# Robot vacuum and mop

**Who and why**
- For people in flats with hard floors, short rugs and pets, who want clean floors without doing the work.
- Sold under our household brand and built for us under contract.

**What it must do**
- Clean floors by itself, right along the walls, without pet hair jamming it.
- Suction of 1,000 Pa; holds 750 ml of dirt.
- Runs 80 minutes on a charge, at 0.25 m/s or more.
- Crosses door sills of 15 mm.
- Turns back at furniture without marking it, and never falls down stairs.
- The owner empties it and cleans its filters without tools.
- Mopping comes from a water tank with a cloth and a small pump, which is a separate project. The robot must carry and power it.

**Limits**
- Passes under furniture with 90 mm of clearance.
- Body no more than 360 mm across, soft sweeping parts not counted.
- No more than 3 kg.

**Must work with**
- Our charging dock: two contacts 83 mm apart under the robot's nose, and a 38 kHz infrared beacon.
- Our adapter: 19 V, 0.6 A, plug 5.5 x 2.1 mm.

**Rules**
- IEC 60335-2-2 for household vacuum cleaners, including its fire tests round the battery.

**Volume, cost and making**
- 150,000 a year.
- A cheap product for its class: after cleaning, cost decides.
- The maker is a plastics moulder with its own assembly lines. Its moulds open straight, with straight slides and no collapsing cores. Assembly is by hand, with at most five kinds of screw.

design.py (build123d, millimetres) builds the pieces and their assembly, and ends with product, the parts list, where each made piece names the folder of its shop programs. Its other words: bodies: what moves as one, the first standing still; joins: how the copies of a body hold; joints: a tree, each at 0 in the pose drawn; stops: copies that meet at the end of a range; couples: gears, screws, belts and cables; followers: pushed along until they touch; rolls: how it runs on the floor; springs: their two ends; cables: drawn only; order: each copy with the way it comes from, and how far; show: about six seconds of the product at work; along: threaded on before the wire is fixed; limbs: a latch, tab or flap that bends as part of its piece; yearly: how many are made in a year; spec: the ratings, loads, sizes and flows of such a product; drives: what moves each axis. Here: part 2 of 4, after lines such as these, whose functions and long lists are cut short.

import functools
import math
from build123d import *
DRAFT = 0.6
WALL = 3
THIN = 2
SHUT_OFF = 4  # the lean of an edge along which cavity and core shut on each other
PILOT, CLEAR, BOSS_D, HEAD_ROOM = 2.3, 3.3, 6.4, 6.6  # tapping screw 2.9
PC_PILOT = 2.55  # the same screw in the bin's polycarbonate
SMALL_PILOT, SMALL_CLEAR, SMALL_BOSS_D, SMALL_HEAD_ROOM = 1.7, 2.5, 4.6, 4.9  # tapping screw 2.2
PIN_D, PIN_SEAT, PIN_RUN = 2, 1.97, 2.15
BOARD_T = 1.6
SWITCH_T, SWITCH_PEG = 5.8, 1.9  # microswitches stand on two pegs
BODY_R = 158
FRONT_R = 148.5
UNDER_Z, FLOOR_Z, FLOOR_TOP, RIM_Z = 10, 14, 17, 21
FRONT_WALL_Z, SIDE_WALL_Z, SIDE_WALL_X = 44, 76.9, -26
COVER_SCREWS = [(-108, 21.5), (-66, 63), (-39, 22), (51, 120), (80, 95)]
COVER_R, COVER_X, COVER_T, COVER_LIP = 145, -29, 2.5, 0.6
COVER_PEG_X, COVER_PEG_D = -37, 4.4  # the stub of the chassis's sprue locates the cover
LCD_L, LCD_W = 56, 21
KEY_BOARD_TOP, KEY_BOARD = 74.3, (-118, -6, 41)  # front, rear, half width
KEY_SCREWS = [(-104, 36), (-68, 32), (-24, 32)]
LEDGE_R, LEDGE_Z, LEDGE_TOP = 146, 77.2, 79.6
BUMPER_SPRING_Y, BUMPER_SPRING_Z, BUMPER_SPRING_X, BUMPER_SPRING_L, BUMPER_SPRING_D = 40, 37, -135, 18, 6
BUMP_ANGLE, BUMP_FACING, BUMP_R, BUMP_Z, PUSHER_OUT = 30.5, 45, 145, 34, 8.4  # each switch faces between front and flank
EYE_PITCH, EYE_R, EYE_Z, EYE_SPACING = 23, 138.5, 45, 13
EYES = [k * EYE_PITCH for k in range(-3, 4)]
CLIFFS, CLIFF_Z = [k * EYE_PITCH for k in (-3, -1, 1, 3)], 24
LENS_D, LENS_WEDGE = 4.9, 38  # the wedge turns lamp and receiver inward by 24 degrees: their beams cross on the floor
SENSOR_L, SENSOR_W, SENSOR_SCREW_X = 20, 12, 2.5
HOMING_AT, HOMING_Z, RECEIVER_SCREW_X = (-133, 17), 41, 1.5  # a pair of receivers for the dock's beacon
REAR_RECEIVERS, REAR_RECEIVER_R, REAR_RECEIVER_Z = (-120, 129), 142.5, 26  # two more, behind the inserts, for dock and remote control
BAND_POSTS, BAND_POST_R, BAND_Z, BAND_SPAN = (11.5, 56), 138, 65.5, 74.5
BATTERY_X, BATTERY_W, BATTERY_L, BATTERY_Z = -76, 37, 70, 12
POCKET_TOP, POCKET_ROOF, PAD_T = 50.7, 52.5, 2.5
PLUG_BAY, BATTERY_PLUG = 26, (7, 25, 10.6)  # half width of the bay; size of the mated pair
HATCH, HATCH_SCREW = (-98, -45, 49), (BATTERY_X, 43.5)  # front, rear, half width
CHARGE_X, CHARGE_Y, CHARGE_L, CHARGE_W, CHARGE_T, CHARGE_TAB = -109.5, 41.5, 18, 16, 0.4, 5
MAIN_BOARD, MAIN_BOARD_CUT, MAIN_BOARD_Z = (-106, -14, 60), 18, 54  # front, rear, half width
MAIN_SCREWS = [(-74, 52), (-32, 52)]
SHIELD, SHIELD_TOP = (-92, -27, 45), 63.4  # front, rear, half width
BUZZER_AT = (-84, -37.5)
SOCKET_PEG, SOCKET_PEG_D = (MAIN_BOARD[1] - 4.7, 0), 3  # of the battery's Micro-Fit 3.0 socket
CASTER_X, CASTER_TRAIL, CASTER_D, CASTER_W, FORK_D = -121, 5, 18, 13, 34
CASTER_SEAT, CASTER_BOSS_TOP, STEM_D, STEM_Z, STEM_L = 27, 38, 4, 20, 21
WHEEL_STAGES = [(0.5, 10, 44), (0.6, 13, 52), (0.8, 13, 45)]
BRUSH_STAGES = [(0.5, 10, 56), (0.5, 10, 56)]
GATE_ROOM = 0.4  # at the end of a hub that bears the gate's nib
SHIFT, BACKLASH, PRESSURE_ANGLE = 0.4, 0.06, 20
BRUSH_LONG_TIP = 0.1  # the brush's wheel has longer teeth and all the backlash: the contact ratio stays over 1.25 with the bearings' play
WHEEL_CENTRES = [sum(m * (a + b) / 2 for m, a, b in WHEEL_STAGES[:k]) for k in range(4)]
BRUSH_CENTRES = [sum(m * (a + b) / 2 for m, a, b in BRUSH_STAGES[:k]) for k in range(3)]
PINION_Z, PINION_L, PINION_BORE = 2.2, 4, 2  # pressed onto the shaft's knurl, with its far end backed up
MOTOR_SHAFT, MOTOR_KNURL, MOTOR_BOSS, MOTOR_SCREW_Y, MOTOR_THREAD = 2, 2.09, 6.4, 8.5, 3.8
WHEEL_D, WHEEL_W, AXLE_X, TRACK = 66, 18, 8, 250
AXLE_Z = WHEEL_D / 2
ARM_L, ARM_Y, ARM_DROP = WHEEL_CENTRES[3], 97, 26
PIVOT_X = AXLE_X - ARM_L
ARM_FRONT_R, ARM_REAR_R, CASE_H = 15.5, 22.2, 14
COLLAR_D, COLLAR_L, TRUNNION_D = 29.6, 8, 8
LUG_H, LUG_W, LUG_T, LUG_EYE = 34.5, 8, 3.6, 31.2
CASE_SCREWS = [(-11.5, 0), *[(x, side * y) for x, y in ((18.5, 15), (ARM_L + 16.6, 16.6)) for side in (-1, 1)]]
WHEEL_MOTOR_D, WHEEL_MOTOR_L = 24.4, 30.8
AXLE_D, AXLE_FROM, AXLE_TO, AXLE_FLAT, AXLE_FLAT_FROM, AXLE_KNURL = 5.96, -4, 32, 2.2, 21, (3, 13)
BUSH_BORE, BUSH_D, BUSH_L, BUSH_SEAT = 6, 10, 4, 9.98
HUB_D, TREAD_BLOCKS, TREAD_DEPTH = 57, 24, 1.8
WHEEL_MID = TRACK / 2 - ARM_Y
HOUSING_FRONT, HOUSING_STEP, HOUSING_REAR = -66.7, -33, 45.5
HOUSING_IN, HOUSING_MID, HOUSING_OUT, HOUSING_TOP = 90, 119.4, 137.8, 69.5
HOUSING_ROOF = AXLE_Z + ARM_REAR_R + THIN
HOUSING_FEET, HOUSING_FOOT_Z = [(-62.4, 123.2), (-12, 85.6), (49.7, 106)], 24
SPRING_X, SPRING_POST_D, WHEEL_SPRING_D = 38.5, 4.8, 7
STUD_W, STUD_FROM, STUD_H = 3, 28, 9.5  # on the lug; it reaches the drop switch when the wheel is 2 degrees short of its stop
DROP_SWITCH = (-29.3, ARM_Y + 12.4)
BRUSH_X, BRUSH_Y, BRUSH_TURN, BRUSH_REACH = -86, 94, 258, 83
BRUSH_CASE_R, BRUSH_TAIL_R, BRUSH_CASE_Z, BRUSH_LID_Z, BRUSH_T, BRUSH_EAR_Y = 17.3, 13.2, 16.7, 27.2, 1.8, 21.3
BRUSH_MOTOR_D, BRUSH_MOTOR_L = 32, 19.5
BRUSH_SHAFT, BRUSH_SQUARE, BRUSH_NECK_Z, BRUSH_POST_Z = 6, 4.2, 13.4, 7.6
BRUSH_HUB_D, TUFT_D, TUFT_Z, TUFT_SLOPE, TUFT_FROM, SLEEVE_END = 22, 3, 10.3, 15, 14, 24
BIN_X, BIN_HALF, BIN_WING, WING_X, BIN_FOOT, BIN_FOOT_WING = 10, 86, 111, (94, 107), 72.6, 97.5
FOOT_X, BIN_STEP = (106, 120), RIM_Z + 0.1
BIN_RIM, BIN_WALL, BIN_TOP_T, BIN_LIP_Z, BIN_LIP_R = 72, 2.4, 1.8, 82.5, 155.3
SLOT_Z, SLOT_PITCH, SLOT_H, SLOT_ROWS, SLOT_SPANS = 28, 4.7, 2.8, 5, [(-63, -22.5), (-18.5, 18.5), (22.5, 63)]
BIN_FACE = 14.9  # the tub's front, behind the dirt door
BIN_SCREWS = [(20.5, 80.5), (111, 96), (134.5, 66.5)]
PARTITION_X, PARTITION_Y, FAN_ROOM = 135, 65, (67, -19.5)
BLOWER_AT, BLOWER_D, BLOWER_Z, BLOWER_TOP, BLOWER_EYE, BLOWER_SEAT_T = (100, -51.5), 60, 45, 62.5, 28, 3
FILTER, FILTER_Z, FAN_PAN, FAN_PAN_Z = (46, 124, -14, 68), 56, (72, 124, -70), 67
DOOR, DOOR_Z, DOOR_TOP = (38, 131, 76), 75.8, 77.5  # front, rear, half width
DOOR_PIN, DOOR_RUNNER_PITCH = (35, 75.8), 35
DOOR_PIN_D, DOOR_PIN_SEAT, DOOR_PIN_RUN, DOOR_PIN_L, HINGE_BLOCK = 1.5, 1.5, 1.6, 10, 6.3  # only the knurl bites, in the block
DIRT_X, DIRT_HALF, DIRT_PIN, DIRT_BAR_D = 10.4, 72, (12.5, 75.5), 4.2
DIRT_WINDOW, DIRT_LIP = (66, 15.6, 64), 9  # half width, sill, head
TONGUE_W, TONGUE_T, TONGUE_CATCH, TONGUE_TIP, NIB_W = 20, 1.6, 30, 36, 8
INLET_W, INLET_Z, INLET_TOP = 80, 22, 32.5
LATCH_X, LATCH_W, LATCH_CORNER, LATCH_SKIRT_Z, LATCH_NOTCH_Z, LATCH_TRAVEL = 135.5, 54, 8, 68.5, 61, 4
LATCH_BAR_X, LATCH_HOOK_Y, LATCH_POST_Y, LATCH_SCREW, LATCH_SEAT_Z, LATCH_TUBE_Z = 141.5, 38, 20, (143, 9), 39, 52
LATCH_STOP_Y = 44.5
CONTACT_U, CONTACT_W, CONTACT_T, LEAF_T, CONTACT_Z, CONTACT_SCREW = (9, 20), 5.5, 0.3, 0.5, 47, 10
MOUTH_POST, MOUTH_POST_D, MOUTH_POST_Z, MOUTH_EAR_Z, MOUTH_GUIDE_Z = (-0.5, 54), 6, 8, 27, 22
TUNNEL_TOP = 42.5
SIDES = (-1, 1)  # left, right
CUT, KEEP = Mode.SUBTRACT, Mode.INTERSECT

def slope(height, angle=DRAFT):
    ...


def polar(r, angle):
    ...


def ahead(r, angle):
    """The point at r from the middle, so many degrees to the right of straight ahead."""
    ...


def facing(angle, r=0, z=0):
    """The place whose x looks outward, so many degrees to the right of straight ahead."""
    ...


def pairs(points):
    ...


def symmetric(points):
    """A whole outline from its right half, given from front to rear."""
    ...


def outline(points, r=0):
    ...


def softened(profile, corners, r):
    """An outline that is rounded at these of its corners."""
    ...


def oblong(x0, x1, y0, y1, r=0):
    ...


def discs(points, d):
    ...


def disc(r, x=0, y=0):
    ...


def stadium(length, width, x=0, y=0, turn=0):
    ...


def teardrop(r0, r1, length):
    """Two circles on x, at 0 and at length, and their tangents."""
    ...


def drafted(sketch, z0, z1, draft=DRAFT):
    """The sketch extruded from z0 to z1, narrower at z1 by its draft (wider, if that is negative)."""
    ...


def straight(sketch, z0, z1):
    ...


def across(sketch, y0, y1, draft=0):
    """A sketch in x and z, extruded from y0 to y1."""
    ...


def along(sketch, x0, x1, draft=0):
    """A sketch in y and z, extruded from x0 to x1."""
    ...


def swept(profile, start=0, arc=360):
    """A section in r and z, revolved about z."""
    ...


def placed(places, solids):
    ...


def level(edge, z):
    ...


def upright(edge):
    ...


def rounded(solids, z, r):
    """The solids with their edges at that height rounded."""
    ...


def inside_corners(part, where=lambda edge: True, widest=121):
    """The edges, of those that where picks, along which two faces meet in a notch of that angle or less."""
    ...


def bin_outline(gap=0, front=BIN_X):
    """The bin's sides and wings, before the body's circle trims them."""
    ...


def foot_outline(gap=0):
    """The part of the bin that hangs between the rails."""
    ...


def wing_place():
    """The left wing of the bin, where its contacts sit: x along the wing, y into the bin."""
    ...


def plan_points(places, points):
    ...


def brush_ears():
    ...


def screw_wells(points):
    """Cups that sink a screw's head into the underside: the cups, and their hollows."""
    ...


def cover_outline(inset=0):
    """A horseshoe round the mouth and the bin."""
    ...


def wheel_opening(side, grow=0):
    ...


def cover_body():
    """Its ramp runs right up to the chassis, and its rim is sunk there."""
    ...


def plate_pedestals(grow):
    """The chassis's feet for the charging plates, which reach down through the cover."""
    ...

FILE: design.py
def make_bottom_cover():
    front, rear, half = HATCH
    with BuildPart() as cover:
        add(cover_body())
        add(swept([(0, UNDER_Z + COVER_T), (COVER_R - 11, UNDER_Z + COVER_T), (COVER_R - 6.5, FLOOR_Z), (0, FLOOR_Z)]) & straight(cover_outline(THIN), 0, 20)[0], mode=CUT)
        cups, hollows = screw_wells(pairs(COVER_SCREWS))
        add(cups)
        add(hollows, mode=CUT)
        add(straight(oblong(front - 0.3, rear + 0.3, -half - 0.3, half + 0.3, 4.3), 0, 20), mode=CUT)
        add(straight(disc(FORK_D / 2 + 1.5, CASTER_X) + wheel_opening(-1, 16) + wheel_opening(1, 16), 0, 20), mode=CUT)
        add(straight(discs(pairs([(BRUSH_X, BRUSH_Y)]), BRUSH_HUB_D + 3), 0, 20), mode=CUT)
        add(placed([facing(angle, EYE_R) for angle in CLIFFS], straight(oblong(SENSOR_SCREW_X - 4.2, 20, -11, 11, 2), 0, 20)), mode=CUT)
        add(straight(plate_pedestals(0.3) + disc(COVER_PEG_D / 2 + 0.3, COVER_PEG_X), 0, 20), mode=CUT)
        for side in SIDES:
            add(straight(oblong(CHARGE_X, front + 5, side * (CHARGE_Y - CHARGE_L / 2 - 2.5), side * (half + 0.3)), 0, 20), mode=CUT)
    return cover.part


def make_battery_hatch():
    front, rear, half = HATCH
    with BuildPart() as hatch:
        add(straight(oblong(front, rear, -half, half, 4), UNDER_Z, UNDER_Z + THIN))
        add(straight(oblong(front, front + 1.5, -half + 6, half - 6) + oblong(rear - 1.5, rear, -half + 6, half - 6), UNDER_Z + THIN, FLOOR_Z))
        cups, hollows = screw_wells(pairs([HATCH_SCREW]))
        add(cups)
        add(hollows, mode=CUT)
    return hatch.part


def make_battery():
    with BuildPart() as pack:
        add(across(oblong(-BATTERY_W / 2, BATTERY_W / 2, 0, BATTERY_W, 9), -BATTERY_L / 2, BATTERY_L / 2))
    return pack.part


def make_battery_plug():
    thick, length, wide = BATTERY_PLUG
    with BuildPart() as pair:
        add(straight(oblong(-thick / 2, thick / 2 - 1.3, -length / 2, 4, 0.4), 0, wide))  # socket
        add(straight(oblong(0.8 - thick / 2, thick / 2 - 2.1, 4, length / 2, 0.4), 0.9, wide - 0.9))  # plug
        add(straight(oblong(thick / 2 - 2.2, thick / 2, -3, 8), wide / 2 - 2, wide / 2 + 2))  # latch
    return pair.part


def make_battery_pad():
    with BuildPart() as pad:
        add(straight(oblong(-9, 9, -28, 28, 2), 0, PAD_T))
    return pad.part


def bent_strip(points, thick, radius, width):
    """A strip along y whose middle follows the points in x and z, with bends of that inner radius."""
    with BuildSketch() as section:
        with BuildLine():
            path = FilletPolyline(*points, radius=radius + thick / 2)
        trace(path.edges(), line_width=thick)
    return across(section.sketch, -width / 2, width / 2)


def charging_plate(bent_over):
    """The plate under the chassis; its two tabs go up through slots and are bent over."""
    x, z, top, tail = CHARGE_L / 2 - CHARGE_T / 2, -CHARGE_T / 2, COVER_T + CHARGE_T / 2, 4
    tab = [(x, top), (x - tail, top)] if bent_over else [(x, top + tail - (2 - math.pi / 2) * 1.5 * CHARGE_T)]
    with BuildPart() as plate:
        add(bent_strip([(-u, w) for u, w in tab[::-1]] + [(-x, z), (x, z)] + tab, CHARGE_T, CHARGE_T, CHARGE_TAB))
        add(straight(oblong(1.5 - CHARGE_L / 2, CHARGE_L / 2 - 1.5, -CHARGE_W / 2, CHARGE_W / 2, 2), -CHARGE_T, 0))
    return plate.part


def make_charging_plate():
    with BuildPart() as plate:
        add(charging_plate(True))
    return plate.part


BAY_CONTACT = [(-14, LEAF_T / 2), (-4, LEAF_T / 2), (-4, 3), (-0.17, 17), (-3, 21)]
BIN_CONTACT = [(-0.05 - CONTACT_T / 2, -13), (-0.05 - CONTACT_T / 2, -CONTACT_T / 2 - 0.1), (BIN_WALL + 0.05 + CONTACT_T / 2, -CONTACT_T / 2 - 0.1), (BIN_WALL + 0.05 + CONTACT_T / 2, -7)]


def make_bay_contact():  # its lean toward the bin is bent further than it sits, so that it follows the bin through its play
    with BuildPart() as contact:
        add(bent_strip(BAY_CONTACT, LEAF_T, 1, CONTACT_W))
        add(straight(disc(CLEAR / 2 - 0.1, -CONTACT_SCREW), -1, 1), mode=CUT)
    return contact.part


def make_bin_contact():
    with BuildPart() as contact:
        add(bent_strip(BIN_CONTACT, CONTACT_T, CONTACT_T, CONTACT_W + 1))
    return contact.part


def lens_outline(grow=0):
    """Its flat looks away from the other lens of the pair."""
    return disc(LENS_D / 2 + grow) & oblong(0.45 - LENS_D / 2 - grow, 9, -9, 9)


def lens_places():
    return [facing(angle, EYE_R) * Pos(SENSOR_SCREW_X, side * EYE_SPACING / 2) * Rot(0, 0, -side * 90) for angle in CLIFFS for side in SIDES]


def make_cliff_lens():
    r = LENS_D / 2
    with BuildPart() as lens:
        add(straight(disc(r + 1), -1, 0))
        add(drafted(lens_outline(), 0, 6)[0] & across(outline([(-r, 0), (-r, 0.5), (r - 0.5, 0.5 + slope(LENS_D - 0.5, LENS_WEDGE)), (r + 1, 0.5 + slope(LENS_D - 0.5, LENS_WEDGE)), (r + 1, 0)]), -9, 9)[0])
    return lens.part


def sensor_board():
    with BuildPart() as board:
        add(straight(oblong(-SENSOR_W / 2, SENSOR_W / 2, -SENSOR_L / 2, SENSOR_L / 2, 1), 0, BOARD_T))
        add(straight(disc(SMALL_CLEAR / 2, SENSOR_SCREW_X), 0, BOARD_T), mode=CUT)
    return board.part


def make_obstacle_board():
    return sensor_board()


def make_cliff_board():
    return sensor_board()


def make_receiver_board():
    with BuildPart() as board:
        add(straight(oblong(-SENSOR_L / 2, SENSOR_L / 2, -SENSOR_W / 2, SENSOR_W / 2, 1), 0, BOARD_T))
        add(straight(disc(SMALL_CLEAR / 2, RECEIVER_SCREW_X), 0, BOARD_T), mode=CUT)
    return board.part


HOMING_PLACES = [Pos(x, y, HOMING_Z) * Rot(0, 0, 180) for x, y in pairs([HOMING_AT])]
REAR_PLACES = [facing(angle, REAR_RECEIVER_R, REAR_RECEIVER_Z) for angle in REAR_RECEIVERS]


def make_sensor_band():
    outer, top = FRONT_R - 0.7, BAND_Z + THIN
    eyes, board_top = [facing(angle) for angle in EYES], EYE_Z + BOARD_T
    screw_r = EYE_R + SENSOR_SCREW_X
    roots = [(outer - 2.1, BAND_Z), (outer - 2, top)]
    section = [(133, BAND_Z), roots[0], (outer - 1.95, 53), (outer - 0.15, 53), (outer, BAND_Z), (outer - 0.15, LEDGE_Z - 0.1), (outer - 1.85, LEDGE_Z - 0.1), roots[1], (133, top)]
    with BuildPart() as band:
        add(swept(softened(section, roots, THIN / 2), 90, 180))
        ends = oblong(ahead(133, BAND_SPAN)[0], 9, -170, 170)
        add(drafted(ends, BAND_Z, 0, -DRAFT) + drafted(ends, BAND_Z, 90, -DRAFT), mode=CUT)
        add(placed(eyes, drafted(disc(SMALL_BOSS_D / 2, screw_r) + oblong(screw_r, outer - 0.6, -0.6, 0.6), board_top, BAND_Z, -DRAFT)))  # posts, and baffles between lamp and receiver
        add(placed(eyes, drafted(disc(SMALL_PILOT / 2, screw_r), board_top, board_top + 7) + drafted(disc(1.3, screw_r), top, board_top + 8.5)), mode=CUT)
        homing, homing_top = plan_points(HOMING_PLACES, [(RECEIVER_SCREW_X, 0)]), HOMING_Z + BOARD_T
        add(drafted(discs(homing, SMALL_BOSS_D), homing_top, BAND_Z, -DRAFT))
        add(drafted(discs(homing, SMALL_PILOT), homing_top, homing_top + 7) + drafted(discs(homing, 2.6), top, homing_top + 8.5), mode=CUT)
        for side in SIDES:  # shades between the homing receivers
            add(drafted(oblong(1.5 - outer, HOMING_AT[0] - 5, side * (HOMING_AT[1] - 5.6), side * (HOMING_AT[1] - 4.4)), FRONT_WALL_Z + 0.5, BAND_Z, -DRAFT))
        for y in (-BUMPER_SPRING_Y, BUMPER_SPRING_Y):  # fingers that keep the springs in their cradles
            add(drafted(oblong(BUMPER_SPRING_X - 5, BUMPER_SPRING_X - 1, y - 0.7, y + 0.7), BUMPER_SPRING_Z + BUMPER_SPRING_D / 2 + 0.2, BAND_Z, -DRAFT))
        add(placed([facing(side * BUMP_ANGLE) for side in SIDES], drafted(oblong(BUMP_R - 2, BUMP_R + 1.5, -0.6, 0.6), BUMP_Z + SWITCH_T + 0.15, BAND_Z, -DRAFT)))  # and the switches on their pegs
        add(straight(discs(pairs([ahead(BAND_POST_R, angle) for angle in BAND_POSTS]), CLEAR), BAND_Z, top), mode=CUT)
    return band.part


def main_board_outline():
    front, rear, half = MAIN_BOARD
    return symmetric([(front, half - MAIN_BOARD_CUT), (front + MAIN_BOARD_CUT, half), (rear, half)])


def make_main_board():
    with BuildPart() as board:
        add(straight(outline(main_board_outline()), 0, BOARD_T))
        add(straight(discs(pairs(MAIN_SCREWS), 3.2) + discs([SOCKET_PEG], SOCKET_PEG_D), 0, BOARD_T), mode=CUT)
    return board.part


def make_board_cover():
    front, rear, half = SHIELD
    points, board_top = pairs(MAIN_SCREWS), MAIN_BOARD_Z + BOARD_T
    plan = oblong(front, rear, -half, half, 5)
    with BuildPart() as cover:
        with BuildSketch(Plane.XY.offset(SHIELD_TOP - 1.2)):
            add(plan)
            for x, y in points:
                add(stadium(19, 9.6, x, y - math.copysign(4.7, y), 90))
        extrude(amount=1.2)
        add(straight(plan - oblong(front + 1.2, rear - 1.2, 1.2 - half, half - 1.2, 3.8), SHIELD_TOP - 3, SHIELD_TOP - 1.2))
        add(drafted(discs(points, 9), SHIELD_TOP - 1.2, board_top))
        add(drafted(discs(points, 6.2), board_top + 1.3, SHIELD_TOP, -DRAFT) + straight(discs(points, CLEAR), board_top, SHIELD_TOP), mode=CUT)
        add(straight(disc(3, *BUZZER_AT), board_top, SHIELD_TOP), mode=CUT)  # sound hole
    return cover.part


def make_key_board():
    front, rear, half = KEY_BOARD
    with BuildPart() as board:
        add(straight(oblong(front, rear, -half, half, 3), 0, BOARD_T))
        add(straight(discs(pairs(KEY_SCREWS), SMALL_CLEAR), 0, BOARD_T), mode=CUT)
    return board.part


def make_display():
    with BuildPart() as display:
        add(straight(oblong(-LCD_W / 2, LCD_W / 2, -LCD_L / 2, LCD_L / 2, 0.6), 0, 3))  # light guide
        add(straight(oblong(0.5 - LCD_W / 2, LCD_W / 2 - 0.5, 1 - LCD_L / 2, LCD_L / 2 - 1), 3, 5.8))  # glass
    return display.part


SWITCH_HINGE = (-5.4, 5.3, 2.9)


def make_switch_case():
    with BuildPart() as case:
        add(straight(oblong(-6.4, 6.4, -1.5, 5, 0.4), 0, SWITCH_T))
        add(straight(discs([(-3.25, 0), (3.25, 0)], 2), 0, SWITCH_T), mode=CUT)
        with Locations(SWITCH_HINGE):
            Cylinder(0.65, 3.4, mode=CUT)
        with Locations(*[(x, -3.25, 2.9) for x in (-5.08, 0, 5.08)]):
            Box(0.5, 3.5, 1.2)
    return case.part


def make_switch_lever():
    with BuildPart() as lever:
        Cylinder(0.6, 3.2)
        with Locations((5.4, 0, 0)):
            Box(10.8, 0.3, 3.2)
    return lever.part


# Caster


def make_caster_fork():
    top, axle_z, cheek = CASTER_SEAT - 0.6, CASTER_D / 2, CASTER_W / 2 + 0.4
    with BuildPart() as fork:
        add(swept([(0, top - 2), (FORK_D / 2 - 2.1, top - 2), (FORK_D / 2 - 1.9, FLOOR_Z - 0.5), (FORK_D / 2 - 0.2, FLOOR_Z - 0.5), (FORK_D / 2, top - 2), (FORK_D / 2, top), (4.2, top), (4, CASTER_SEAT), (0, CASTER_SEAT)]))
        for side in SIDES:
            web = drafted(oblong(-20, 20, side * cheek, side * (cheek + 2.6)) & disc(FORK_D / 2 - 1), top - 2, 0)[0]
            add(web & across(outline([(-17, top), (-17, FLOOR_Z), (CASTER_TRAIL - 6, 3.5), (CASTER_TRAIL + 3, 3.5), (17, FLOOR_Z - 1), (17, top)]), -20, 20)[0])  # skids lead a sill to the roller
        add(drafted(disc(4), top - 2, STEM_Z - 1.3))
        fillet(inside_corners(fork.part, lambda edge: FLOOR_Z < (edge @ 0.5).Z < top - 1), THIN / 2)
        add(straight(disc(STEM_D / 2 - 0.04), STEM_Z, CASTER_SEAT), mode=CUT)
        add(across(disc(PIN_SEAT / 2, CASTER_TRAIL, axle_z), -cheek - 3, cheek + 3), mode=CUT)
    return fork.part


def make_caster_roller():
    r, half = CASTER_D / 2, CASTER_W / 2
    with BuildPart() as roller:
        with BuildSketch(Plane.XZ):
            with BuildLine():
                ThreePointArc((r - 1.6, -half), (r, 0), (r - 1.6, half))
                Polyline((r - 1.6, half), (r - 3, half), (r - 3.1, 1), (3.1, 1), (3, half), (PIN_RUN / 2, half), (PIN_RUN / 2, -half), (3, -half), (3.1, -1), (r - 3.1, -1), (r - 3, -half), (r - 1.6, -half))
            make_face()
        revolve(axis=Axis.Z)
    return roller.part


STEM_GROOVE = (CASTER_BOSS_TOP + 0.2 - STEM_Z, 1.1, 3.2)  # start, width, diameter for an O-ring 3 x 0.8, past which the caster pulls out for cleaning


def make_caster_stem():
    z, width, d = STEM_GROOVE
    r = STEM_D / 2
    with BuildPart() as stem:
        add(swept([(0, 0), (r - 0.4, 0), (r, 0.4), (r, z), (d / 2, z), (d / 2, z + width), (r, z + width), (r, STEM_L - 0.4), (r - 0.4, STEM_L), (0, STEM_L)]))
    return stem.part


# Gears


def gear_outline(module, teeth, shift, turn=0, thinned=BACKLASH, longer=0, deeper=0):
    """Involute teeth, one of them centred on the angle turn."""
    pitch, angle = module * teeth / 2, math.radians(PRESSURE_ANGLE)
    base, tip, root = pitch * math.cos(angle), pitch + module * (1 + shift) + longer, pitch - module * (1.25 - shift) - deeper
    thick = module * (math.pi / 2 + 2 * shift * math.tan(angle)) - thinned
    involute = lambda a: math.tan(a) - a
    half = lambda r: math.degrees(thick / (2 * pitch) + involute(angle) - involute(math.acos(min(base / r, 1))))
    low = max(base, root)
    radii = [root, (low + tip) / 2, tip]
    edges = []
    for k in range(teeth):
        at, step = turn + 360 * k / teeth, 360 / teeth
        edges += [Edge.make_three_point_arc(*[polar(r, at - half(r)) for r in radii]), Edge.make_line(polar(tip, at - half(tip)), polar(tip, at + half(tip))),
                  Edge.make_three_point_arc(*[polar(r, at + half(r)) for r in radii[::-1]]), Edge.make_line(polar(root, at + half(root)), polar(root, at + step - half(root)))]
    return Sketch([Face(Wire(edges))])


def pinion_outline(stage, **form):
    return gear_outline(stage[0], stage[1], SHIFT, **form)


def wheel_outline(stage, **form):
    """A gap between two teeth looks back at the pinion, along -x."""
    return gear_outline(stage[0], stage[2], -SHIFT, 180 + 180 / stage[2], **form)


def web_hollows(stage, hub_r, z0, z1):
    """Rings that thin a wheel to its web from both faces."""
    ring, deep = disc(stage[0] * (stage[2] / 2 - 1.25 - SHIFT) - 1.6) - disc(hub_r), (z1 - z0 - 1.8) / 2
    return drafted(ring, z0, z0 + deep, 3) + drafted(ring, z1, z1 - deep, 3)


def make_motor_pinion():
    with BuildPart() as pinion:
        extrude(pinion_outline(WHEEL_STAGES[0]), PINION_L, dir=(0, 0, 1))
        add(straight(disc(PINION_BORE / 2), 0, PINION_L), mode=CUT)
    return pinion.part


def make_first_gear():
    with BuildPart() as gear:
        add(straight(wheel_outline(WHEEL_STAGES[0]), 2.6, 5.6))
        add(web_hollows(WHEEL_STAGES[0], 5, 2.6, 5.6), mode=CUT)
        add(straight(pinion_outline(WHEEL_STAGES[1]), 5.6, 13.4))
        add(straight(disc(2.4), THIN + GATE_ROOM, CASE_H - 0.15))
        add(straight(disc(PIN_RUN / 2), 0, CASE_H), mode=CUT)
    return gear.part


def make_second_gear():
    with BuildPart() as gear:
        add(straight(wheel_outline(WHEEL_STAGES[1]), 9, 13.4))
        add(web_hollows(WHEEL_STAGES[1], 6.6, 9, 13.4), mode=CUT)
        add(straight(pinion_outline(WHEEL_STAGES[2]), 2.5, 9))
        add(straight(disc(2.4), THIN + 0.15, CASE_H - GATE_ROOM))
        add(straight(disc(PIN_RUN / 2), 0, CASE_H) + drafted(disc(5) - disc(2.6), 13.4, 10.8, 3), mode=CUT)
    return gear.part


def make_axle_gear():
    with BuildPart() as gear:
        add(straight(wheel_outline(WHEEL_STAGES[2]), 2.6, 8.2))
        add(web_hollows(WHEEL_STAGES[2], 5.4, 2.6, 8.2), mode=CUT)
        add(drafted(disc(5.4), 8.2, CASE_H - GATE_ROOM) + straight(disc(5), THIN + 0.15, 2.6))
        add(straight(disc(AXLE_D / 2 - 0.04), 0, CASE_H), mode=CUT)
    return gear.part


def make_brush_idler():
    with BuildPart() as gear:
        add(straight(wheel_outline(BRUSH_STAGES[0]), 23.6, 26.6))
        add(web_hollows(BRUSH_STAGES[0], 3.6, 23.6, 26.6), mode=CUT)
        add(straight(pinion_outline(BRUSH_STAGES[1], thinned=0, deeper=BRUSH_LONG_TIP), BRUSH_CASE_Z + BRUSH_T + 0.15, 23.6))
        add(straight(disc(2.4), 26.6, BRUSH_LID_Z - GATE_ROOM))
        add(straight(disc(PIN_RUN / 2), 0, BRUSH_LID_Z), mode=CUT)
    return gear.part


def make_brush_gear():
    """The last wheel, with its shaft and the square post for the brush."""
    floor = BRUSH_CASE_Z + BRUSH_T
    with BuildPart() as gear:
        add(straight(wheel_outline(BRUSH_STAGES[1], thinned=2 * BACKLASH, longer=BRUSH_LONG_TIP), floor + 0.5, 23))
        add(web_hollows(BRUSH_STAGES[1], 3.6, floor + 0.5, 23), mode=CUT)
        add(straight(disc(3.6), floor + 0.1, floor + 0.5) + drafted(disc(BRUSH_SHAFT / 2), floor + 0.1, BRUSH_NECK_Z - 1))
        add(drafted(oblong(-BRUSH_SQUARE / 2, BRUSH_SQUARE / 2, -BRUSH_SQUARE / 2, BRUSH_SQUARE / 2, 0.5), BRUSH_NECK_Z - 1, BRUSH_POST_Z))
        add(drafted(disc(1.55), 23, BRUSH_LID_Z + BRUSH_T))
        add(drafted(disc(SMALL_PILOT / 2), BRUSH_POST_Z, 21), mode=CUT)
    return gear.part


# Wheel modules. An arm's x runs from its pivot to the axle, its z outward


def arm_outline(inset=0):
    return teardrop(ARM_FRONT_R - inset, ARM_REAR_R - inset, ARM_L)

def make_left_gear_case():
    bosses = discs(CASE_SCREWS, SMALL_BOSS_D + 0.6)
    with BuildPart() as case:
        add(drafted(arm_outline() + bosses, THIN, 0, 1))
        add(drafted(arm_outline() - arm_outline(THIN) + bosses, THIN, CASE_H))
        fillet(inside_corners(case.part, lambda edge: level(edge, THIN)), THIN / 2)
        add(straight(oblong(-LUG_W / 2, LUG_W / 2, ARM_FRONT_R - 1, LUG_H, 1), 0, LUG_T))
        add(drafted(oblong(-LUG_W / 2, STUD_W - LUG_W / 2, STUD_FROM, LUG_H, 1), LUG_T, STUD_H))
        add(straight(disc(1.2, 1.2, LUG_EYE), 0, LUG_T), mode=CUT)
        add(drafted(disc(COLLAR_D / 2 + 0.05) - disc(WHEEL_MOTOR_D / 2 + 0.3), 0, -COLLAR_L))
        add(drafted(disc(BUSH_D / 2 + 2, ARM_L), 0, AXLE_FROM, 1))
        fillet(inside_corners(case.part, lambda edge: level(edge, 0)), 0.6)
        add(drafted(disc(BUSH_SEAT / 2, ARM_L), THIN, THIN - BUSH_L, 0.5) + drafted(disc(BUSH_BORE / 2 + 0.4, ARM_L), THIN - BUSH_L, AXLE_FROM, -1), mode=CUT)  # a lip keeps the bush in
        add(drafted(disc(2.4, WHEEL_CENTRES[2]), 0, -1.3, 1))  # floor under the second pin; the collar lies under the first
        add(straight(disc(MOTOR_BOSS / 2 + 0.05) + discs(pairs([(0, MOTOR_SCREW_Y)]), 2.8), 0, THIN), mode=CUT)  # face of a 370 motor
        add(straight(discs([(u, 0) for u in WHEEL_CENTRES[1:3]], PIN_SEAT), 0, THIN), mode=CUT)
        add(drafted(discs(CASE_SCREWS, SMALL_PILOT), CASE_H, THIN), mode=CUT)
    return case.part


def make_right_gear_case():
    with BuildPart() as case:
        add(make_left_gear_case())
        mirror(about=Plane.XZ, mode=Mode.REPLACE)
    return case.part


def make_gear_lid():
    screws, top, shoulder = CASE_SCREWS, CASE_H + THIN, HOUSING_MID - ARM_Y - 2.6
    pins = [(u, 0) for u in WHEEL_CENTRES[1:3]]
    with BuildPart() as lid:
        add(straight(arm_outline(0.1) + discs(screws, SMALL_BOSS_D + 0.4), CASE_H, top))
        add(straight(arm_outline(THIN) - arm_outline(THIN + 1) - discs(screws, SMALL_BOSS_D + 1.4), CASE_H - 1.2, CASE_H))  # lap
        add(drafted(disc(TRUNNION_D / 2 + 1.6), top, shoulder, 1) + drafted(disc(TRUNNION_D / 2 + 0.03), shoulder, shoulder + 4, 1))
        add(drafted(disc(2.4), CASE_H, shoulder + 2.4), mode=CUT)
        add(drafted(disc(BUSH_D / 2 + 2, ARM_L), top, top + BUSH_L, 1) + drafted(discs(pins, 4.8), top, top + 1.5, 1))
        add(drafted(disc(BUSH_SEAT / 2, ARM_L), CASE_H, CASE_H + BUSH_L, 0.5) + drafted(disc(BUSH_BORE / 2 + 0.4, ARM_L), CASE_H + BUSH_L, top + BUSH_L, -1), mode=CUT)
        add(straight(discs(pins, PIN_D + 0.08), CASE_H, top + 0.3) + straight(discs(screws, SMALL_CLEAR), CASE_H, top), mode=CUT)
    return lid.part


def make_axle():
    r = AXLE_D / 2
    with BuildPart() as axle:
        add(swept([(0, AXLE_FROM), (r - 0.3, AXLE_FROM), (r, AXLE_FROM + 0.3), (r, AXLE_TO - 0.4), (r - 0.4, AXLE_TO), (0, AXLE_TO)]))
        add(straight(oblong(AXLE_FLAT, 5, -5, 5), AXLE_FLAT_FROM, AXLE_TO), mode=CUT)
        add(swept([(0, AXLE_TO), (1.5, AXLE_TO), (1.5, AXLE_TO - 6.5), (1.25, AXLE_TO - 6.5), (1.25, AXLE_TO - 8.5), (0, AXLE_TO - 9.25)]), mode=CUT)  # M3
    return axle.part


def make_bush():
    with BuildPart() as bush:
        add(straight(disc(BUSH_D / 2) - disc(BUSH_BORE / 2), 0, BUSH_L))
        chamfer(bush.edges().filter_by(GeomType.CIRCLE), 0.3)
    return bush.part


def make_wheel_hub():
    z0, z1, r, lean = WHEEL_MID - WHEEL_W / 2, WHEEL_MID + WHEEL_W / 2, HUB_D / 2, slope(WHEEL_W / 2)
    web = [(5.4, WHEEL_MID - 1), (r - 2.2, WHEEL_MID - 1), (r - 2.2, WHEEL_MID + 1), (5.4, WHEEL_MID + 1)]
    section = [(0, AXLE_FLAT_FROM + 0.3), (5.3, AXLE_FLAT_FROM + 0.3), *web[:2], (r - 2, z0), (r - lean, z0), (r, WHEEL_MID),
               (r - lean, z1), (r - 2, z1), *web[2:], (5.3, AXLE_TO + 1.5), (0, AXLE_TO + 1.5)]
    with BuildPart() as hub:
        add(swept(softened(section, web, THIN / 2)))
        spokes = [Rot(0, 0, 60 * k) for k in range(6)]
        add(placed(spokes, drafted(oblong(4.5, r - 1, -0.7, 0.7), WHEEL_MID + 1, AXLE_TO + 1) + drafted(oblong(4.5, r - 1, -0.7, 0.7), WHEEL_MID - 1, AXLE_FLAT_FROM + 1)))
        add(drafted(disc(AXLE_D / 2 + 0.02) - oblong(AXLE_FLAT + 0.02, 5, -5, 5), AXLE_TO, AXLE_FLAT_FROM, -DRAFT) + straight(disc(1.6), AXLE_TO, z1), mode=CUT)
    return hub.part


def make_tyre():
    z0, z1, r, lean = WHEEL_MID - WHEEL_W / 2, WHEEL_MID + WHEEL_W / 2, WHEEL_D / 2, slope(WHEEL_W / 2)
    with BuildPart() as tyre:
        add(swept([(HUB_D / 2 - lean, z0), (r - 1.2, z0), (r - 0.1, z0 + 1.5), (r, WHEEL_MID), (r - 0.1, z1 - 1.5), (r - 1.2, z1), (HUB_D / 2 - lean, z1), (HUB_D / 2, WHEEL_MID)]))
        for end, turn in ((z0, 0), (z1, 0.5)):  # two staggered rows of blocks
            grooves = [Rot(0, 0, 360 * (k + turn) / TREAD_BLOCKS) for k in range(TREAD_BLOCKS)]
            add(placed(grooves, drafted(oblong(r - TREAD_DEPTH, r + 1, -1.2, 1.2), WHEEL_MID, end, -1)), mode=CUT)
    return tyre.part


def motor_can(d, length):
    with BuildPart() as motor:
        add(straight(disc(d / 2), 2.5 - length, 0))
        fillet(motor.edges().group_by(Axis.Z)[-1], 0.8)
        add(straight(disc(d / 2 - 0.4), -length, 2.5 - length))  # end cap
        add(straight(disc(MOTOR_BOSS / 2), -length - 1.2, 1.5))
        with Locations((-0.35 * d, 0, -length - 1.4), (0.35 * d, 0, -length - 1.4)):
            Box(0.4, 2, 2.8)
        add(straight(disc(0.29 * d + 0.3), 3 - length, -3.5), mode=CUT)  # bore of the magnets
        add(straight(disc(MOTOR_SHAFT / 2 + 0.02), -length - 2, 2) + straight(discs(pairs([(0, MOTOR_SCREW_Y)]), 2.5), -MOTOR_THREAD, 0), mode=CUT)
    return motor.part


def make_wheel_motor():
    return motor_can(WHEEL_MOTOR_D, WHEEL_MOTOR_L)


def make_wheel_motor_rotor():
    with BuildPart() as rotor:
        add(straight(disc(MOTOR_SHAFT / 2), -WHEEL_MOTOR_L - 8.5, 7.5) + straight(disc(0.29 * WHEEL_MOTOR_D), 6 - WHEEL_MOTOR_L, -4))
        add(straight(disc(MOTOR_KNURL / 2), PINION_Z, PINION_Z + PINION_L))
        add(straight(disc(6), -WHEEL_MOTOR_L - 8.5, -WHEEL_MOTOR_L - 5.5))  # the encoder's magnet
    return rotor.part


def make_wheel_encoder():
    back = -WHEEL_MOTOR_L - 2.8
    with BuildPart() as encoder:
        add(straight(disc(11.5) - disc(2), back - BOARD_T, back))
        add(straight(oblong(-2, 2, -8.6, -7), back - 6, back - BOARD_T))  # Hall sensor
        add(straight(oblong(6.8, 10.3, -4.5, 4.5), back - 6, back - BOARD_T))  # socket
    return encoder.part


def housing_body(inset=0):
    """The right wheel housing, solid: low over the arm, high over the wheel."""
    roof, r, step = HOUSING_ROOF - inset, 2.5 - 0.75 * inset, (HOUSING_STEP + inset, HOUSING_MID - inset)
    front, rear, inner, outer = HOUSING_FRONT + inset, HOUSING_REAR - inset, HOUSING_IN + inset, HOUSING_OUT - inset
    corners = [(step[0], outer), (rear, outer), (rear, inner), (front, inner), (front, step[1])]
    with BuildSketch() as plan:
        add(softened([*corners, step], corners, r + 1))
        fillet(plan.vertices().sort_by_distance((*step, 0))[0], 1 + inset)
    arch = drafted(oblong(-80, 80, ARM_Y + CASE_H + 1 + inset, outer), FLOOR_TOP, HOUSING_TOP)[0] & across(disc(WHEEL_D / 2 + 3.5 - inset, AXLE_X, AXLE_Z) & oblong(-80, 80, roof - 5, 90), 0, 170)[0]
    return rounded(drafted(plan.sketch, FLOOR_TOP, roof), roof, r)[0] + arch.fillet(r, [edge for edge in arch.edges() if edge.geom_type != GeomType.LINE])


def pivot_notch(d, y0, y1):
    """The upper half of a bearing for the arm's pivot, open below."""
    half, rise = polar(d / 2, SHUT_OFF)
    foot = half + slope(AXLE_Z + rise - FLOOR_Z, SHUT_OFF)
    with BuildSketch() as sketch:
        with BuildLine():
            ThreePointArc((PIVOT_X + half, AXLE_Z + rise), (PIVOT_X, AXLE_Z + d / 2), (PIVOT_X - half, AXLE_Z + rise))
            Polyline((PIVOT_X - half, AXLE_Z + rise), (PIVOT_X - foot, FLOOR_Z), (PIVOT_X + foot, FLOOR_Z), (PIVOT_X + half, AXLE_Z + rise))
        make_face()
    return across(sketch.sketch, y0, y1)


def pivot_notches():
    """For the arm's collar in the inner wall, and for its trunnion in the outer; each runs on outward."""
    return pivot_notch(COLLAR_D + 0.3, 60, HOUSING_IN + 3) + pivot_notch(TRUNNION_D + 0.3, HOUSING_MID - 3, 160)


def make_right_wheel_housing():
    foot_z, spring_y = HOUSING_FOOT_Z, ARM_Y + LUG_T / 2
    slot_end = PIVOT_X + LUG_W / 2 / math.cos(math.radians(ARM_DROP)) + slope(HOUSING_ROOF - AXLE_Z, ARM_DROP)
    with BuildPart() as housing:
        add(housing_body())
        add(drafted(disc(SPRING_POST_D / 2, SPRING_X + SPRING_POST_D / 2, spring_y), HOUSING_ROOF - 1, AXLE_Z + LUG_H + 1))  # the spring's hook goes round it
        for (x, y), turn in zip(HOUSING_FEET, (-90, 90, 180)):
            add(straight(Pos(x, y) * Rot(0, 0, turn) * (disc(3.4) + oblong(0, 5.4, -3.4, 3.4)), foot_z, foot_z + WALL))
        add(straight(discs(HOUSING_FEET, CLEAR), foot_z, foot_z + WALL), mode=CUT)
        add(housing_body(THIN), mode=CUT)
        add(pivot_notches(), mode=CUT)
        slot_start = PIVOT_X - LUG_W / 2 - 0.05
        slot = oblong(slot_start, slot_end, ARM_Y - 0.3, ARM_Y + LUG_T + 0.3) + oblong(slot_start, slot_start + STUD_W + 0.4, ARM_Y, ARM_Y + STUD_H + 0.3)
        add(straight(slot, HOUSING_ROOF - 3, HOUSING_ROOF), mode=CUT)
        add(straight(discs([(DROP_SWITCH[0], DROP_SWITCH[1] + way * 3.25) for way in SIDES], SWITCH_PEG), HOUSING_ROOF, HOUSING_ROOF + 3))
    return housing.part


def make_left_wheel_housing():
    with BuildPart() as housing:
        add(make_right_wheel_housing())
        mirror(about=Plane.XZ, mode=Mode.REPLACE)
    return housing.part


def coil(d, wire, length):
    with BuildPart() as spring:
        add(straight(disc(d / 2) - disc(d / 2 - wire), 0, length))
    return spring.part


WHEEL_SPRING_L = SPRING_X - PIVOT_X - LUG_W / 2
LATCH_SPRING_L, LATCH_SPRING_D = LATCH_TUBE_Z - LATCH_SEAT_Z, 7
WHEEL_WIRE, BUMPER_WIRE, LATCH_WIRE = 0.8, 0.4, 0.5


def make_wheel_spring():
    return coil(WHEEL_SPRING_D, WHEEL_WIRE, WHEEL_SPRING_L)


def make_bumper_spring():
    return coil(BUMPER_SPRING_D, BUMPER_WIRE, BUMPER_SPRING_L)


def make_latch_spring():
    return coil(LATCH_SPRING_D, LATCH_WIRE, LATCH_SPRING_L)


# Side brushes. A drive's x runs from the brush to the motor


def brush_outline(inset=0):
    return stadium(BRUSH_CENTRES[1] + 2 * (BRUSH_CASE_R - inset), 2 * (BRUSH_CASE_R - inset), BRUSH_CENTRES[1] / 2) + Pos(BRUSH_CENTRES[1], 0) * teardrop(BRUSH_CASE_R - inset, BRUSH_TAIL_R - inset, BRUSH_CENTRES[1])


def ear_outline():
    return stadium(2 * BRUSH_EAR_Y + 7, 7, BRUSH_CENTRES[1], turn=90)


def brush_case_body():
    return drafted(brush_outline(), BRUSH_LID_Z, BRUSH_CASE_Z)


def make_brush_case():
    floor = BRUSH_CASE_Z + BRUSH_T
    with BuildPart() as case:
        add(brush_case_body() + straight(ear_outline(), BRUSH_LID_Z - BRUSH_T, BRUSH_LID_Z))
        add(rounded(drafted(brush_outline(BRUSH_T), BRUSH_LID_Z, floor), floor, BRUSH_T / 2), mode=CUT)
        add(drafted(disc(BRUSH_SHAFT / 2 + 2), BRUSH_CASE_Z, BRUSH_NECK_Z))
        add(straight(disc(BRUSH_SHAFT / 2 + 0.08), BRUSH_NECK_Z, floor) + straight(disc(PIN_SEAT / 2, BRUSH_CENTRES[1]) + discs(brush_ears(), CLEAR), 0, BRUSH_LID_Z), mode=CUT)
    return case.part


def make_brush_lid():
    top, motor = BRUSH_LID_Z + BRUSH_T, BRUSH_CENTRES[2]
    with BuildPart() as lid:
        add(straight(brush_outline() + ear_outline(), BRUSH_LID_Z, top))
        add(straight((brush_outline(BRUSH_T + 0.1) - brush_outline(BRUSH_T + 1.1)) - oblong(6, BRUSH_CENTRES[2] + 4, -20, 20), BRUSH_LID_Z - 1.2, BRUSH_LID_Z))  # lap
        add(straight(disc(1.6) + disc(PIN_D / 2 + 0.04, BRUSH_CENTRES[1]) + discs(brush_ears(), CLEAR), BRUSH_LID_Z, top), mode=CUT)
        add(straight(disc(MOTOR_BOSS / 2 + 0.05, motor) + discs(pairs([(motor, MOTOR_SCREW_Y)]), 2.8), BRUSH_LID_Z, top), mode=CUT)  # face of a 500 motor
    return lid.part


def make_brush_motor():
    return motor_can(BRUSH_MOTOR_D, BRUSH_MOTOR_L)


def make_brush_motor_rotor():
    with BuildPart() as rotor:
        add(straight(disc(MOTOR_SHAFT / 2), -BRUSH_MOTOR_L - 1, 7.5) + straight(disc(0.29 * BRUSH_MOTOR_D), 5 - BRUSH_MOTOR_L, -4))
        add(straight(disc(MOTOR_KNURL / 2), PINION_Z, PINION_Z + PINION_L))
    return rotor.part


def tuft_places():
    """Each tuft's x runs outward and down from the brush's axis."""
    return [Rot(0, 0, 120 * k) * Pos(0, 0, TUFT_Z) * Rot(0, TUFT_SLOPE, 0) for k in range(3)]


def make_brush_hub():
    r, top, square = BRUSH_HUB_D / 2, BRUSH_NECK_Z - 1.1, BRUSH_SQUARE / 2 + 0.05
    with BuildPart() as hub:
        add(swept([(0, 4), (r - 3, 4), (r - 0.2, 5.5), (r, TUFT_Z - slope(r, TUFT_SLOPE)), (r - 0.2, top - 2), (r - 1.6, top - 2), (r - 1.8, 7.4), (5.2, 7.4), (5, top), (0, top)]))
        add(placed(tuft_places(), along(disc(2.6), r - 0.5, SLEEVE_END, 1)))
        bore = swept([(0, TUFT_FROM - 0.85), (TUFT_D / 2 - 0.05, TUFT_FROM), (TUFT_D / 2 - 0.05, SLEEVE_END), (0, SLEEVE_END)])
        add(placed(tuft_places(), [Rot(0, 90, 0) * bore]), mode=CUT)
        add(drafted(oblong(-square, square, -square, square, 0.4), top, BRUSH_POST_Z) + straight(disc(SMALL_CLEAR / 2), 0, top) + straight(disc(SMALL_HEAD_ROOM / 2), 0, BRUSH_POST_Z - 1.5), mode=CUT)
    return hub.part


def make_tuft():
    """A bundle of bristles that fans out from its stapled root. Free, its tip would lie 11 under the floor, which bends its outer 38 flat."""
    root, strands, thick = SLEEVE_END + 4, 7, 1.4
    start, high = root * math.cos(math.radians(TUFT_SLOPE)), TUFT_Z - root * math.sin(math.radians(TUFT_SLOPE))
    flat_z = thick / 2 + 0.02
    bend_r = (high - flat_z) / (1 - math.cos(math.radians(TUFT_SLOPE)))
    middle = [(start - 2, high + slope(2, TUFT_SLOPE)), (start + (high - flat_z) / slope(1, TUFT_SLOPE), flat_z), (BRUSH_REACH + 1, flat_z)]
    tips = [(k - (strands - 1) / 2) * 1.75 for k in range(strands)]
    fan = [point for y in tips for point in ((BRUSH_REACH, y - 0.6), (BRUSH_REACH, y + 0.6), (BRUSH_REACH - 22, (y + 0.875) * 0.63))][:-1]
    with BuildPart() as tuft:
        add(bent_strip(middle, thick, bend_r - thick / 2, 20))
        add(straight(outline([(start - 3, -1.1), *fan, (start - 3, 1.1)]), -1, TUFT_Z), mode=KEEP)
        add(placed(tuft_places()[:1], along(disc(TUFT_D / 2), TUFT_FROM, root)))
    return tuft.part


def make_felt_washer():
    with BuildPart() as washer:
        add(straight(disc(6.5) - disc(BRUSH_SHAFT / 2 + 0.05), 0, 1))
    return washer.part


# Bin


def belly(inset):
    """All that lies over the bin's underside, which rises toward the rear."""
    return swept([(0, UNDER_Z + inset), (COVER_R - 0.2 * inset, UNDER_Z + inset), (BODY_R + 2, FLOOR_Z + 0.8 + 1.05 * inset), (BODY_R + 2, 90), (0, 90)])


@functools.cache
def bin_solid(inset=0):
    """The bin's tub, solid; with an inset, to that depth in its wall. Its front is upright, for the dirt door's gasket."""
    step, lean, front = BIN_STEP + inset, slope(BIN_RIM - RIM_Z), BIN_FACE if inset else BIN_X
    upper = drafted(bin_outline(-inset, front) & disc(BODY_R - inset), BIN_RIM, step)[0]
    lower = drafted(foot_outline(-inset) & oblong(front + inset + lean + 0.01, 170, -170, 170) & disc(BODY_R - inset - lean - 0.3), step, UNDER_Z + inset)[0]
    return (upper + (lower & belly(inset))) & straight(oblong(BIN_FACE, 170, -170, 170), 0, 90)[0]


def rim_outline(inset):
    """The tub's inner edge, rounded in the tips of its wings."""
    with BuildSketch() as sketch:
        add(bin_outline(-BIN_WALL - inset, BIN_FACE) & disc(BODY_R - BIN_WALL - inset))
        fillet([v for v in sketch.vertices() if v.X > WING_X[1]], 2 - inset)
    return sketch.sketch


def bin_room():
    """The room in the tub. A ledge runs along each side, over the rail."""
    x, y = FOOT_X[0] + 0.58 * BIN_WALL, BIN_FOOT - BIN_WALL
    edge = [(0, y), (x, y), (x + 2 * (FOOT_X[1] - FOOT_X[0]), y + 2 * (BIN_FOOT_WING - BIN_FOOT)), (0, 170)]
    ledges = [drafted(outline([(u, side * v) for u, v in edge]), BIN_STEP + BIN_WALL, 0, -DRAFT)[0] for side in SIDES]
    return (drafted(rim_outline(0), BIN_RIM, UNDER_Z)[0] & belly(BIN_WALL)) - ledges


def partition_outline(thick):
    """The wall between the dirt and the blower's room."""
    (x, y), half = FAN_ROOM, thick / 2
    with BuildSketch() as sketch:
        add(oblong(x - half, x + half, -BIN_HALF + 1, y + half))
        add(oblong(x - half, PARTITION_X + half, y - half, y + half))
        add(oblong(PARTITION_X - half, PARTITION_X + half, y - half, PARTITION_Y + half))
        add(oblong(PARTITION_X - half, 170, PARTITION_Y - half, PARTITION_Y + half) & disc(BODY_R - 1))
    return sketch.sketch


def pan_outline(grow):
    """The well for the filters, and the pan that leads from it to the blower."""
    (x0, x1, y0, y1), (fan_x, _, fan_y) = FILTER, FAN_PAN
    return outline([(x0 - grow, y0 - grow), (fan_x - grow, y0 - grow), (fan_x - grow, fan_y - grow), (x1 + grow, fan_y - grow), (x1 + grow, y1 + grow), (x0 - grow, y1 + grow)], 2)


def filter_outline(grow, r=2):
    x0, x1, y0, y1 = FILTER
    return oblong(x0 - grow, x1 + grow, y0 - grow, y1 + grow, r)


def dirt_window(grow):
    half, sill, head = DIRT_WINDOW
    return oblong(-half - grow, half + grow, sill - grow, head + grow, 4 + grow)


def bin_bosses(side, grow=0):
    """The screw bosses that lie against the walls: in the front corner, and behind the filter door."""
    (x0, y0), _, (x1, y1) = BIN_SCREWS
    r = BOSS_D / 2 + grow
    return [oblong(x0 - 12, x0 + r, side * (y0 - r), side * (y0 + 12), r), disc(r, x1, side * y1) + oblong(x1, 150, side * (PARTITION_Y - 0.8 - grow), side * (PARTITION_Y + 0.8 + grow))]


def tongue_recess(grow):
    """The recess for the dirt door's tongue, and the well for a fingertip behind it; grown, their walls."""
    half, roof, well_x, foot = TONGUE_W / 2 + 0.6 + grow, UNDER_Z + TONGUE_T + 0.6 + grow, TONGUE_CATCH + 2, UNDER_Z + grow
    return drafted(oblong(BIN_FACE - 1 + grow, well_x + 3, -half, half), foot, roof)[0] + drafted(oblong(well_x - grow, well_x + 14 + grow, -half, half), foot, roof + 5)[0]


def make_bin_body():
    floor, nib_z = UNDER_Z + BIN_WALL, UNDER_Z + 0.4
    posts, screws, in_room = pairs([(LATCH_BAR_X, LATCH_POST_Y)]), pairs(BIN_SCREWS), bin_solid(1).is_inside
    with BuildPart() as body:
        add(bin_solid())
        fillet(inside_corners(body.part, lambda edge: edge.geom_type == GeomType.LINE and (edge @ 0.5).Z > RIM_Z), BIN_WALL / 2)
        add(bin_room(), mode=CUT)
        # Partition, three legs that leave the blower's motor in the exhaust air, posts and stops for the latch, and bosses
        add(drafted(partition_outline(1.6), BIN_RIM, floor, -DRAFT)[0] & bin_solid(1))
        add(tongue_recess(THIN))
        fillet(inside_corners(body.part, lambda edge: in_room(edge @ 0.5) and not (upright(edge) and (edge @ 0.5).X > PARTITION_X + 2)), BIN_WALL / 2)
        notch = oblong(FAN_PAN[0] - 1.9, FAN_PAN[1] + 1.9, FAN_ROOM[1] - 3, FAN_ROOM[1] + 3)  # for the top's pan and its fillet
        add(drafted(notch, FAN_PAN_Z - BIN_TOP_T, BIN_RIM + 5, -DRAFT) + drafted(notch, BIN_RIM - 0.8, BIN_RIM, -45), mode=CUT)
        leg = (disc(22) - disc(19.6)) & oblong(0, 30, -6, 6)
        add(placed([Pos(*BLOWER_AT) * Rot(0, 0, 90 + 120 * k) for k in range(3)], drafted(leg, floor, BLOWER_Z - BLOWER_SEAT_T)))
        add(drafted(discs(posts, 8), LATCH_SEAT_Z, floor - 1, -DRAFT) + drafted(discs(posts, 5), BIN_RIM - 0.5, LATCH_SEAT_Z, -DRAFT))
        for x, y in posts:
            add(drafted(oblong(PARTITION_X, x, y - 3.4, y + 3.4), LATCH_SEAT_Z, floor - 1, -DRAFT))
        add(drafted(discs(posts, 4.6), LATCH_SEAT_Z - 2, UNDER_Z, -DRAFT) + drafted(discs(posts, 2.4), LATCH_TUBE_Z, LATCH_SEAT_Z - 2, -DRAFT) + drafted(discs(posts, 2), BIN_RIM, LATCH_TUBE_Z + 1.5), mode=CUT)
        for side, start in zip(SIDES, (PARTITION_X + 2, PARTITION_X)):
            stop = oblong(start, LATCH_BAR_X + 1, side * (LATCH_STOP_Y - 0.6), side * (LATCH_STOP_Y + 0.6)) + oblong(LATCH_BAR_X - 0.2, LATCH_BAR_X + 1, side * (LATCH_STOP_Y - 4), side * LATCH_STOP_Y)
            add(drafted(stop, BIN_RIM - THIN - LATCH_TRAVEL, floor - 1, -DRAFT)[0] & bin_solid(1))
            add([drafted(boss, BIN_RIM, floor - 1, -DRAFT)[0] & bin_solid(1) for boss in (*bin_bosses(side), disc(BOSS_D / 2, BIN_SCREWS[1][0], side * BIN_SCREWS[1][1]))])
        add(drafted(discs(screws, PC_PILOT), BIN_RIM, BIN_RIM - 8.5) + drafted(discs(screws, 3.6), BIN_RIM - 10, UNDER_Z, -DRAFT), mode=CUT)
        add(placed([wing_place() * Pos(u, 0) for u in CONTACT_U], straight(oblong(-CONTACT_W / 2 - 0.7, CONTACT_W / 2 + 0.7, -1, 3), BIN_RIM - 0.5, BIN_RIM + 5)), mode=CUT)
        # Exhaust slots, and the notch under the latch
        for y0, y1 in SLOT_SPANS:
            for z in (SLOT_Z + row * SLOT_PITCH for row in range(SLOT_ROWS)):
                add(along(oblong(y0, y1, z - SLOT_H / 2, z + SLOT_H / 2), 140, 170)[0] - bin_solid(BIN_WALL + 0.5), mode=CUT)
        add(drafted(oblong(150, 170, -LATCH_W / 2 - 0.4, LATCH_W / 2 + 0.4), LATCH_NOTCH_Z, BIN_RIM + 5, -DRAFT), mode=CUT)
        # The window through which the dirt is tipped out, and the nib that keeps its door shut
        add(along(dirt_window(0), BIN_FACE, BIN_FACE + 4, 1), mode=CUT)
        add(tongue_recess(0), mode=CUT)
        add(across(outline([(TONGUE_CATCH - 4.4, floor), (TONGUE_CATCH - 0.8, nib_z), (TONGUE_CATCH, nib_z), (TONGUE_CATCH, floor)]), -NIB_W / 2, NIB_W / 2))
    return body.part


def make_dirt_door():
    """The bin's front: it carries the mouth and swings up for emptying. Its x lies across the robot, its y points up and its z to the rear."""
    back, (pin_x, pin_z), (post_x, post_y) = DIRT_X + BIN_WALL, DIRT_PIN, MOUTH_POST
    posts, nose = [(side * post_y, post_x) for side in SIDES], post_x - 4.6
    with BuildPart() as door:
        add(straight(softened([(-DIRT_HALF, UNDER_Z), (DIRT_HALF, UNDER_Z), (DIRT_HALF, pin_z), (-DIRT_HALF, pin_z)], [(side * DIRT_HALF, UNDER_Z) for side in SIDES], 2), DIRT_X, back))
        add(along(disc(DIRT_BAR_D / 2, pin_z, pin_x), -DIRT_HALF, DIRT_HALF))  # hinge bar
        add(placed([Plane.YZ.location.inverse()], door_pin_holes(DIRT_PIN, DIRT_HALF, DOOR_PIN_RUN)), mode=CUT)
        # A lip that stiffens it and shields the gasket, the inlet and the tongue
        add(drafted(dirt_window(-1.2) - dirt_window(-2.8), back, back + DIRT_LIP, 1))
        add(straight(oblong(-INLET_W / 2, INLET_W / 2, INLET_Z + 1.5, INLET_TOP, 2), DIRT_X, back), mode=CUT)
        add(drafted(oblong(-TONGUE_W / 2, TONGUE_W / 2, UNDER_Z, UNDER_Z + TONGUE_T), back, TONGUE_TIP))
        add(tongue_eye(), mode=CUT)
        # Ears with gussets, and the posts on which the mouth floats
        for y, _ in posts:
            add(drafted(oblong(y - 4.6, y + 4.6, MOUTH_EAR_Z - 0.2, MOUTH_EAR_Z + 3), DIRT_X, nose)[0] & straight(oblong(-90, 90, MOUTH_EAR_Z, 90), -20, 20)[0])
            gusset = outline([(MOUTH_EAR_Z + 2, DIRT_X), (TUNNEL_TOP - 2, DIRT_X), (MOUTH_EAR_Z + 2, nose)])
            add(drafted(oblong(y - 0.9, y + 0.9, 0, 90), DIRT_X, nose)[0] & along(gusset, -90, 90)[0])
        add(across(discs(posts, MOUTH_POST_D), MOUTH_POST_Z, MOUTH_EAR_Z, -DRAFT))
        add(across(discs(posts, PC_PILOT), MOUTH_POST_Z, MOUTH_EAR_Z, DRAFT), mode=CUT)
    return door.part


def tongue_eye():
    return across(oblong(-NIB_W / 2 - 0.5, NIB_W / 2 + 0.5, TONGUE_CATCH - 4.5, TONGUE_CATCH + 0.05, 0.4), -10, UNDER_Z + TONGUE_T)


def make_dirt_gasket():  # squeezed by 30%
    with BuildPart() as gasket:
        add(straight(dirt_window(3.2) - dirt_window(0.2), 0, 3))
    return gasket.part


def door_pin_holes(pin, half, d):
    return [hole for side in SIDES for hole in across(disc(d / 2, *pin), side * (half + HINGE_BLOCK - DOOR_PIN_L - 0.3), side * 90)]


HINGES = [(DOOR_PIN, DOOR[2]), (DIRT_PIN, DIRT_HALF)]


def pan_body():
    return drafted(pan_outline(BIN_TOP_T), BIN_RIM, FAN_PAN_Z - BIN_TOP_T)[0] + drafted(filter_outline(BIN_TOP_T - 0.1), FAN_PAN_Z, FILTER_Z - BIN_TOP_T)[0]


def dirt_room(inset):
    """The plan of the dirt's room at the rim."""
    (x, y), wall = FAN_ROOM, 0.8 + inset
    with BuildSketch() as sketch:
        add(rim_outline(inset))
        add(oblong(x - wall, 170, -170, y + wall) + oblong(PARTITION_X - wall, 170, -170, PARTITION_Y + wall), mode=CUT)
        fillet([sketch.vertices().sort_by_distance(corner)[0] for corner in ((x, -BIN_HALF, 0), (PARTITION_X, y, 0))], 1.6 - inset)
        add([boss for side in SIDES for boss in bin_bosses(side, inset)], mode=CUT)
    return sketch.sketch
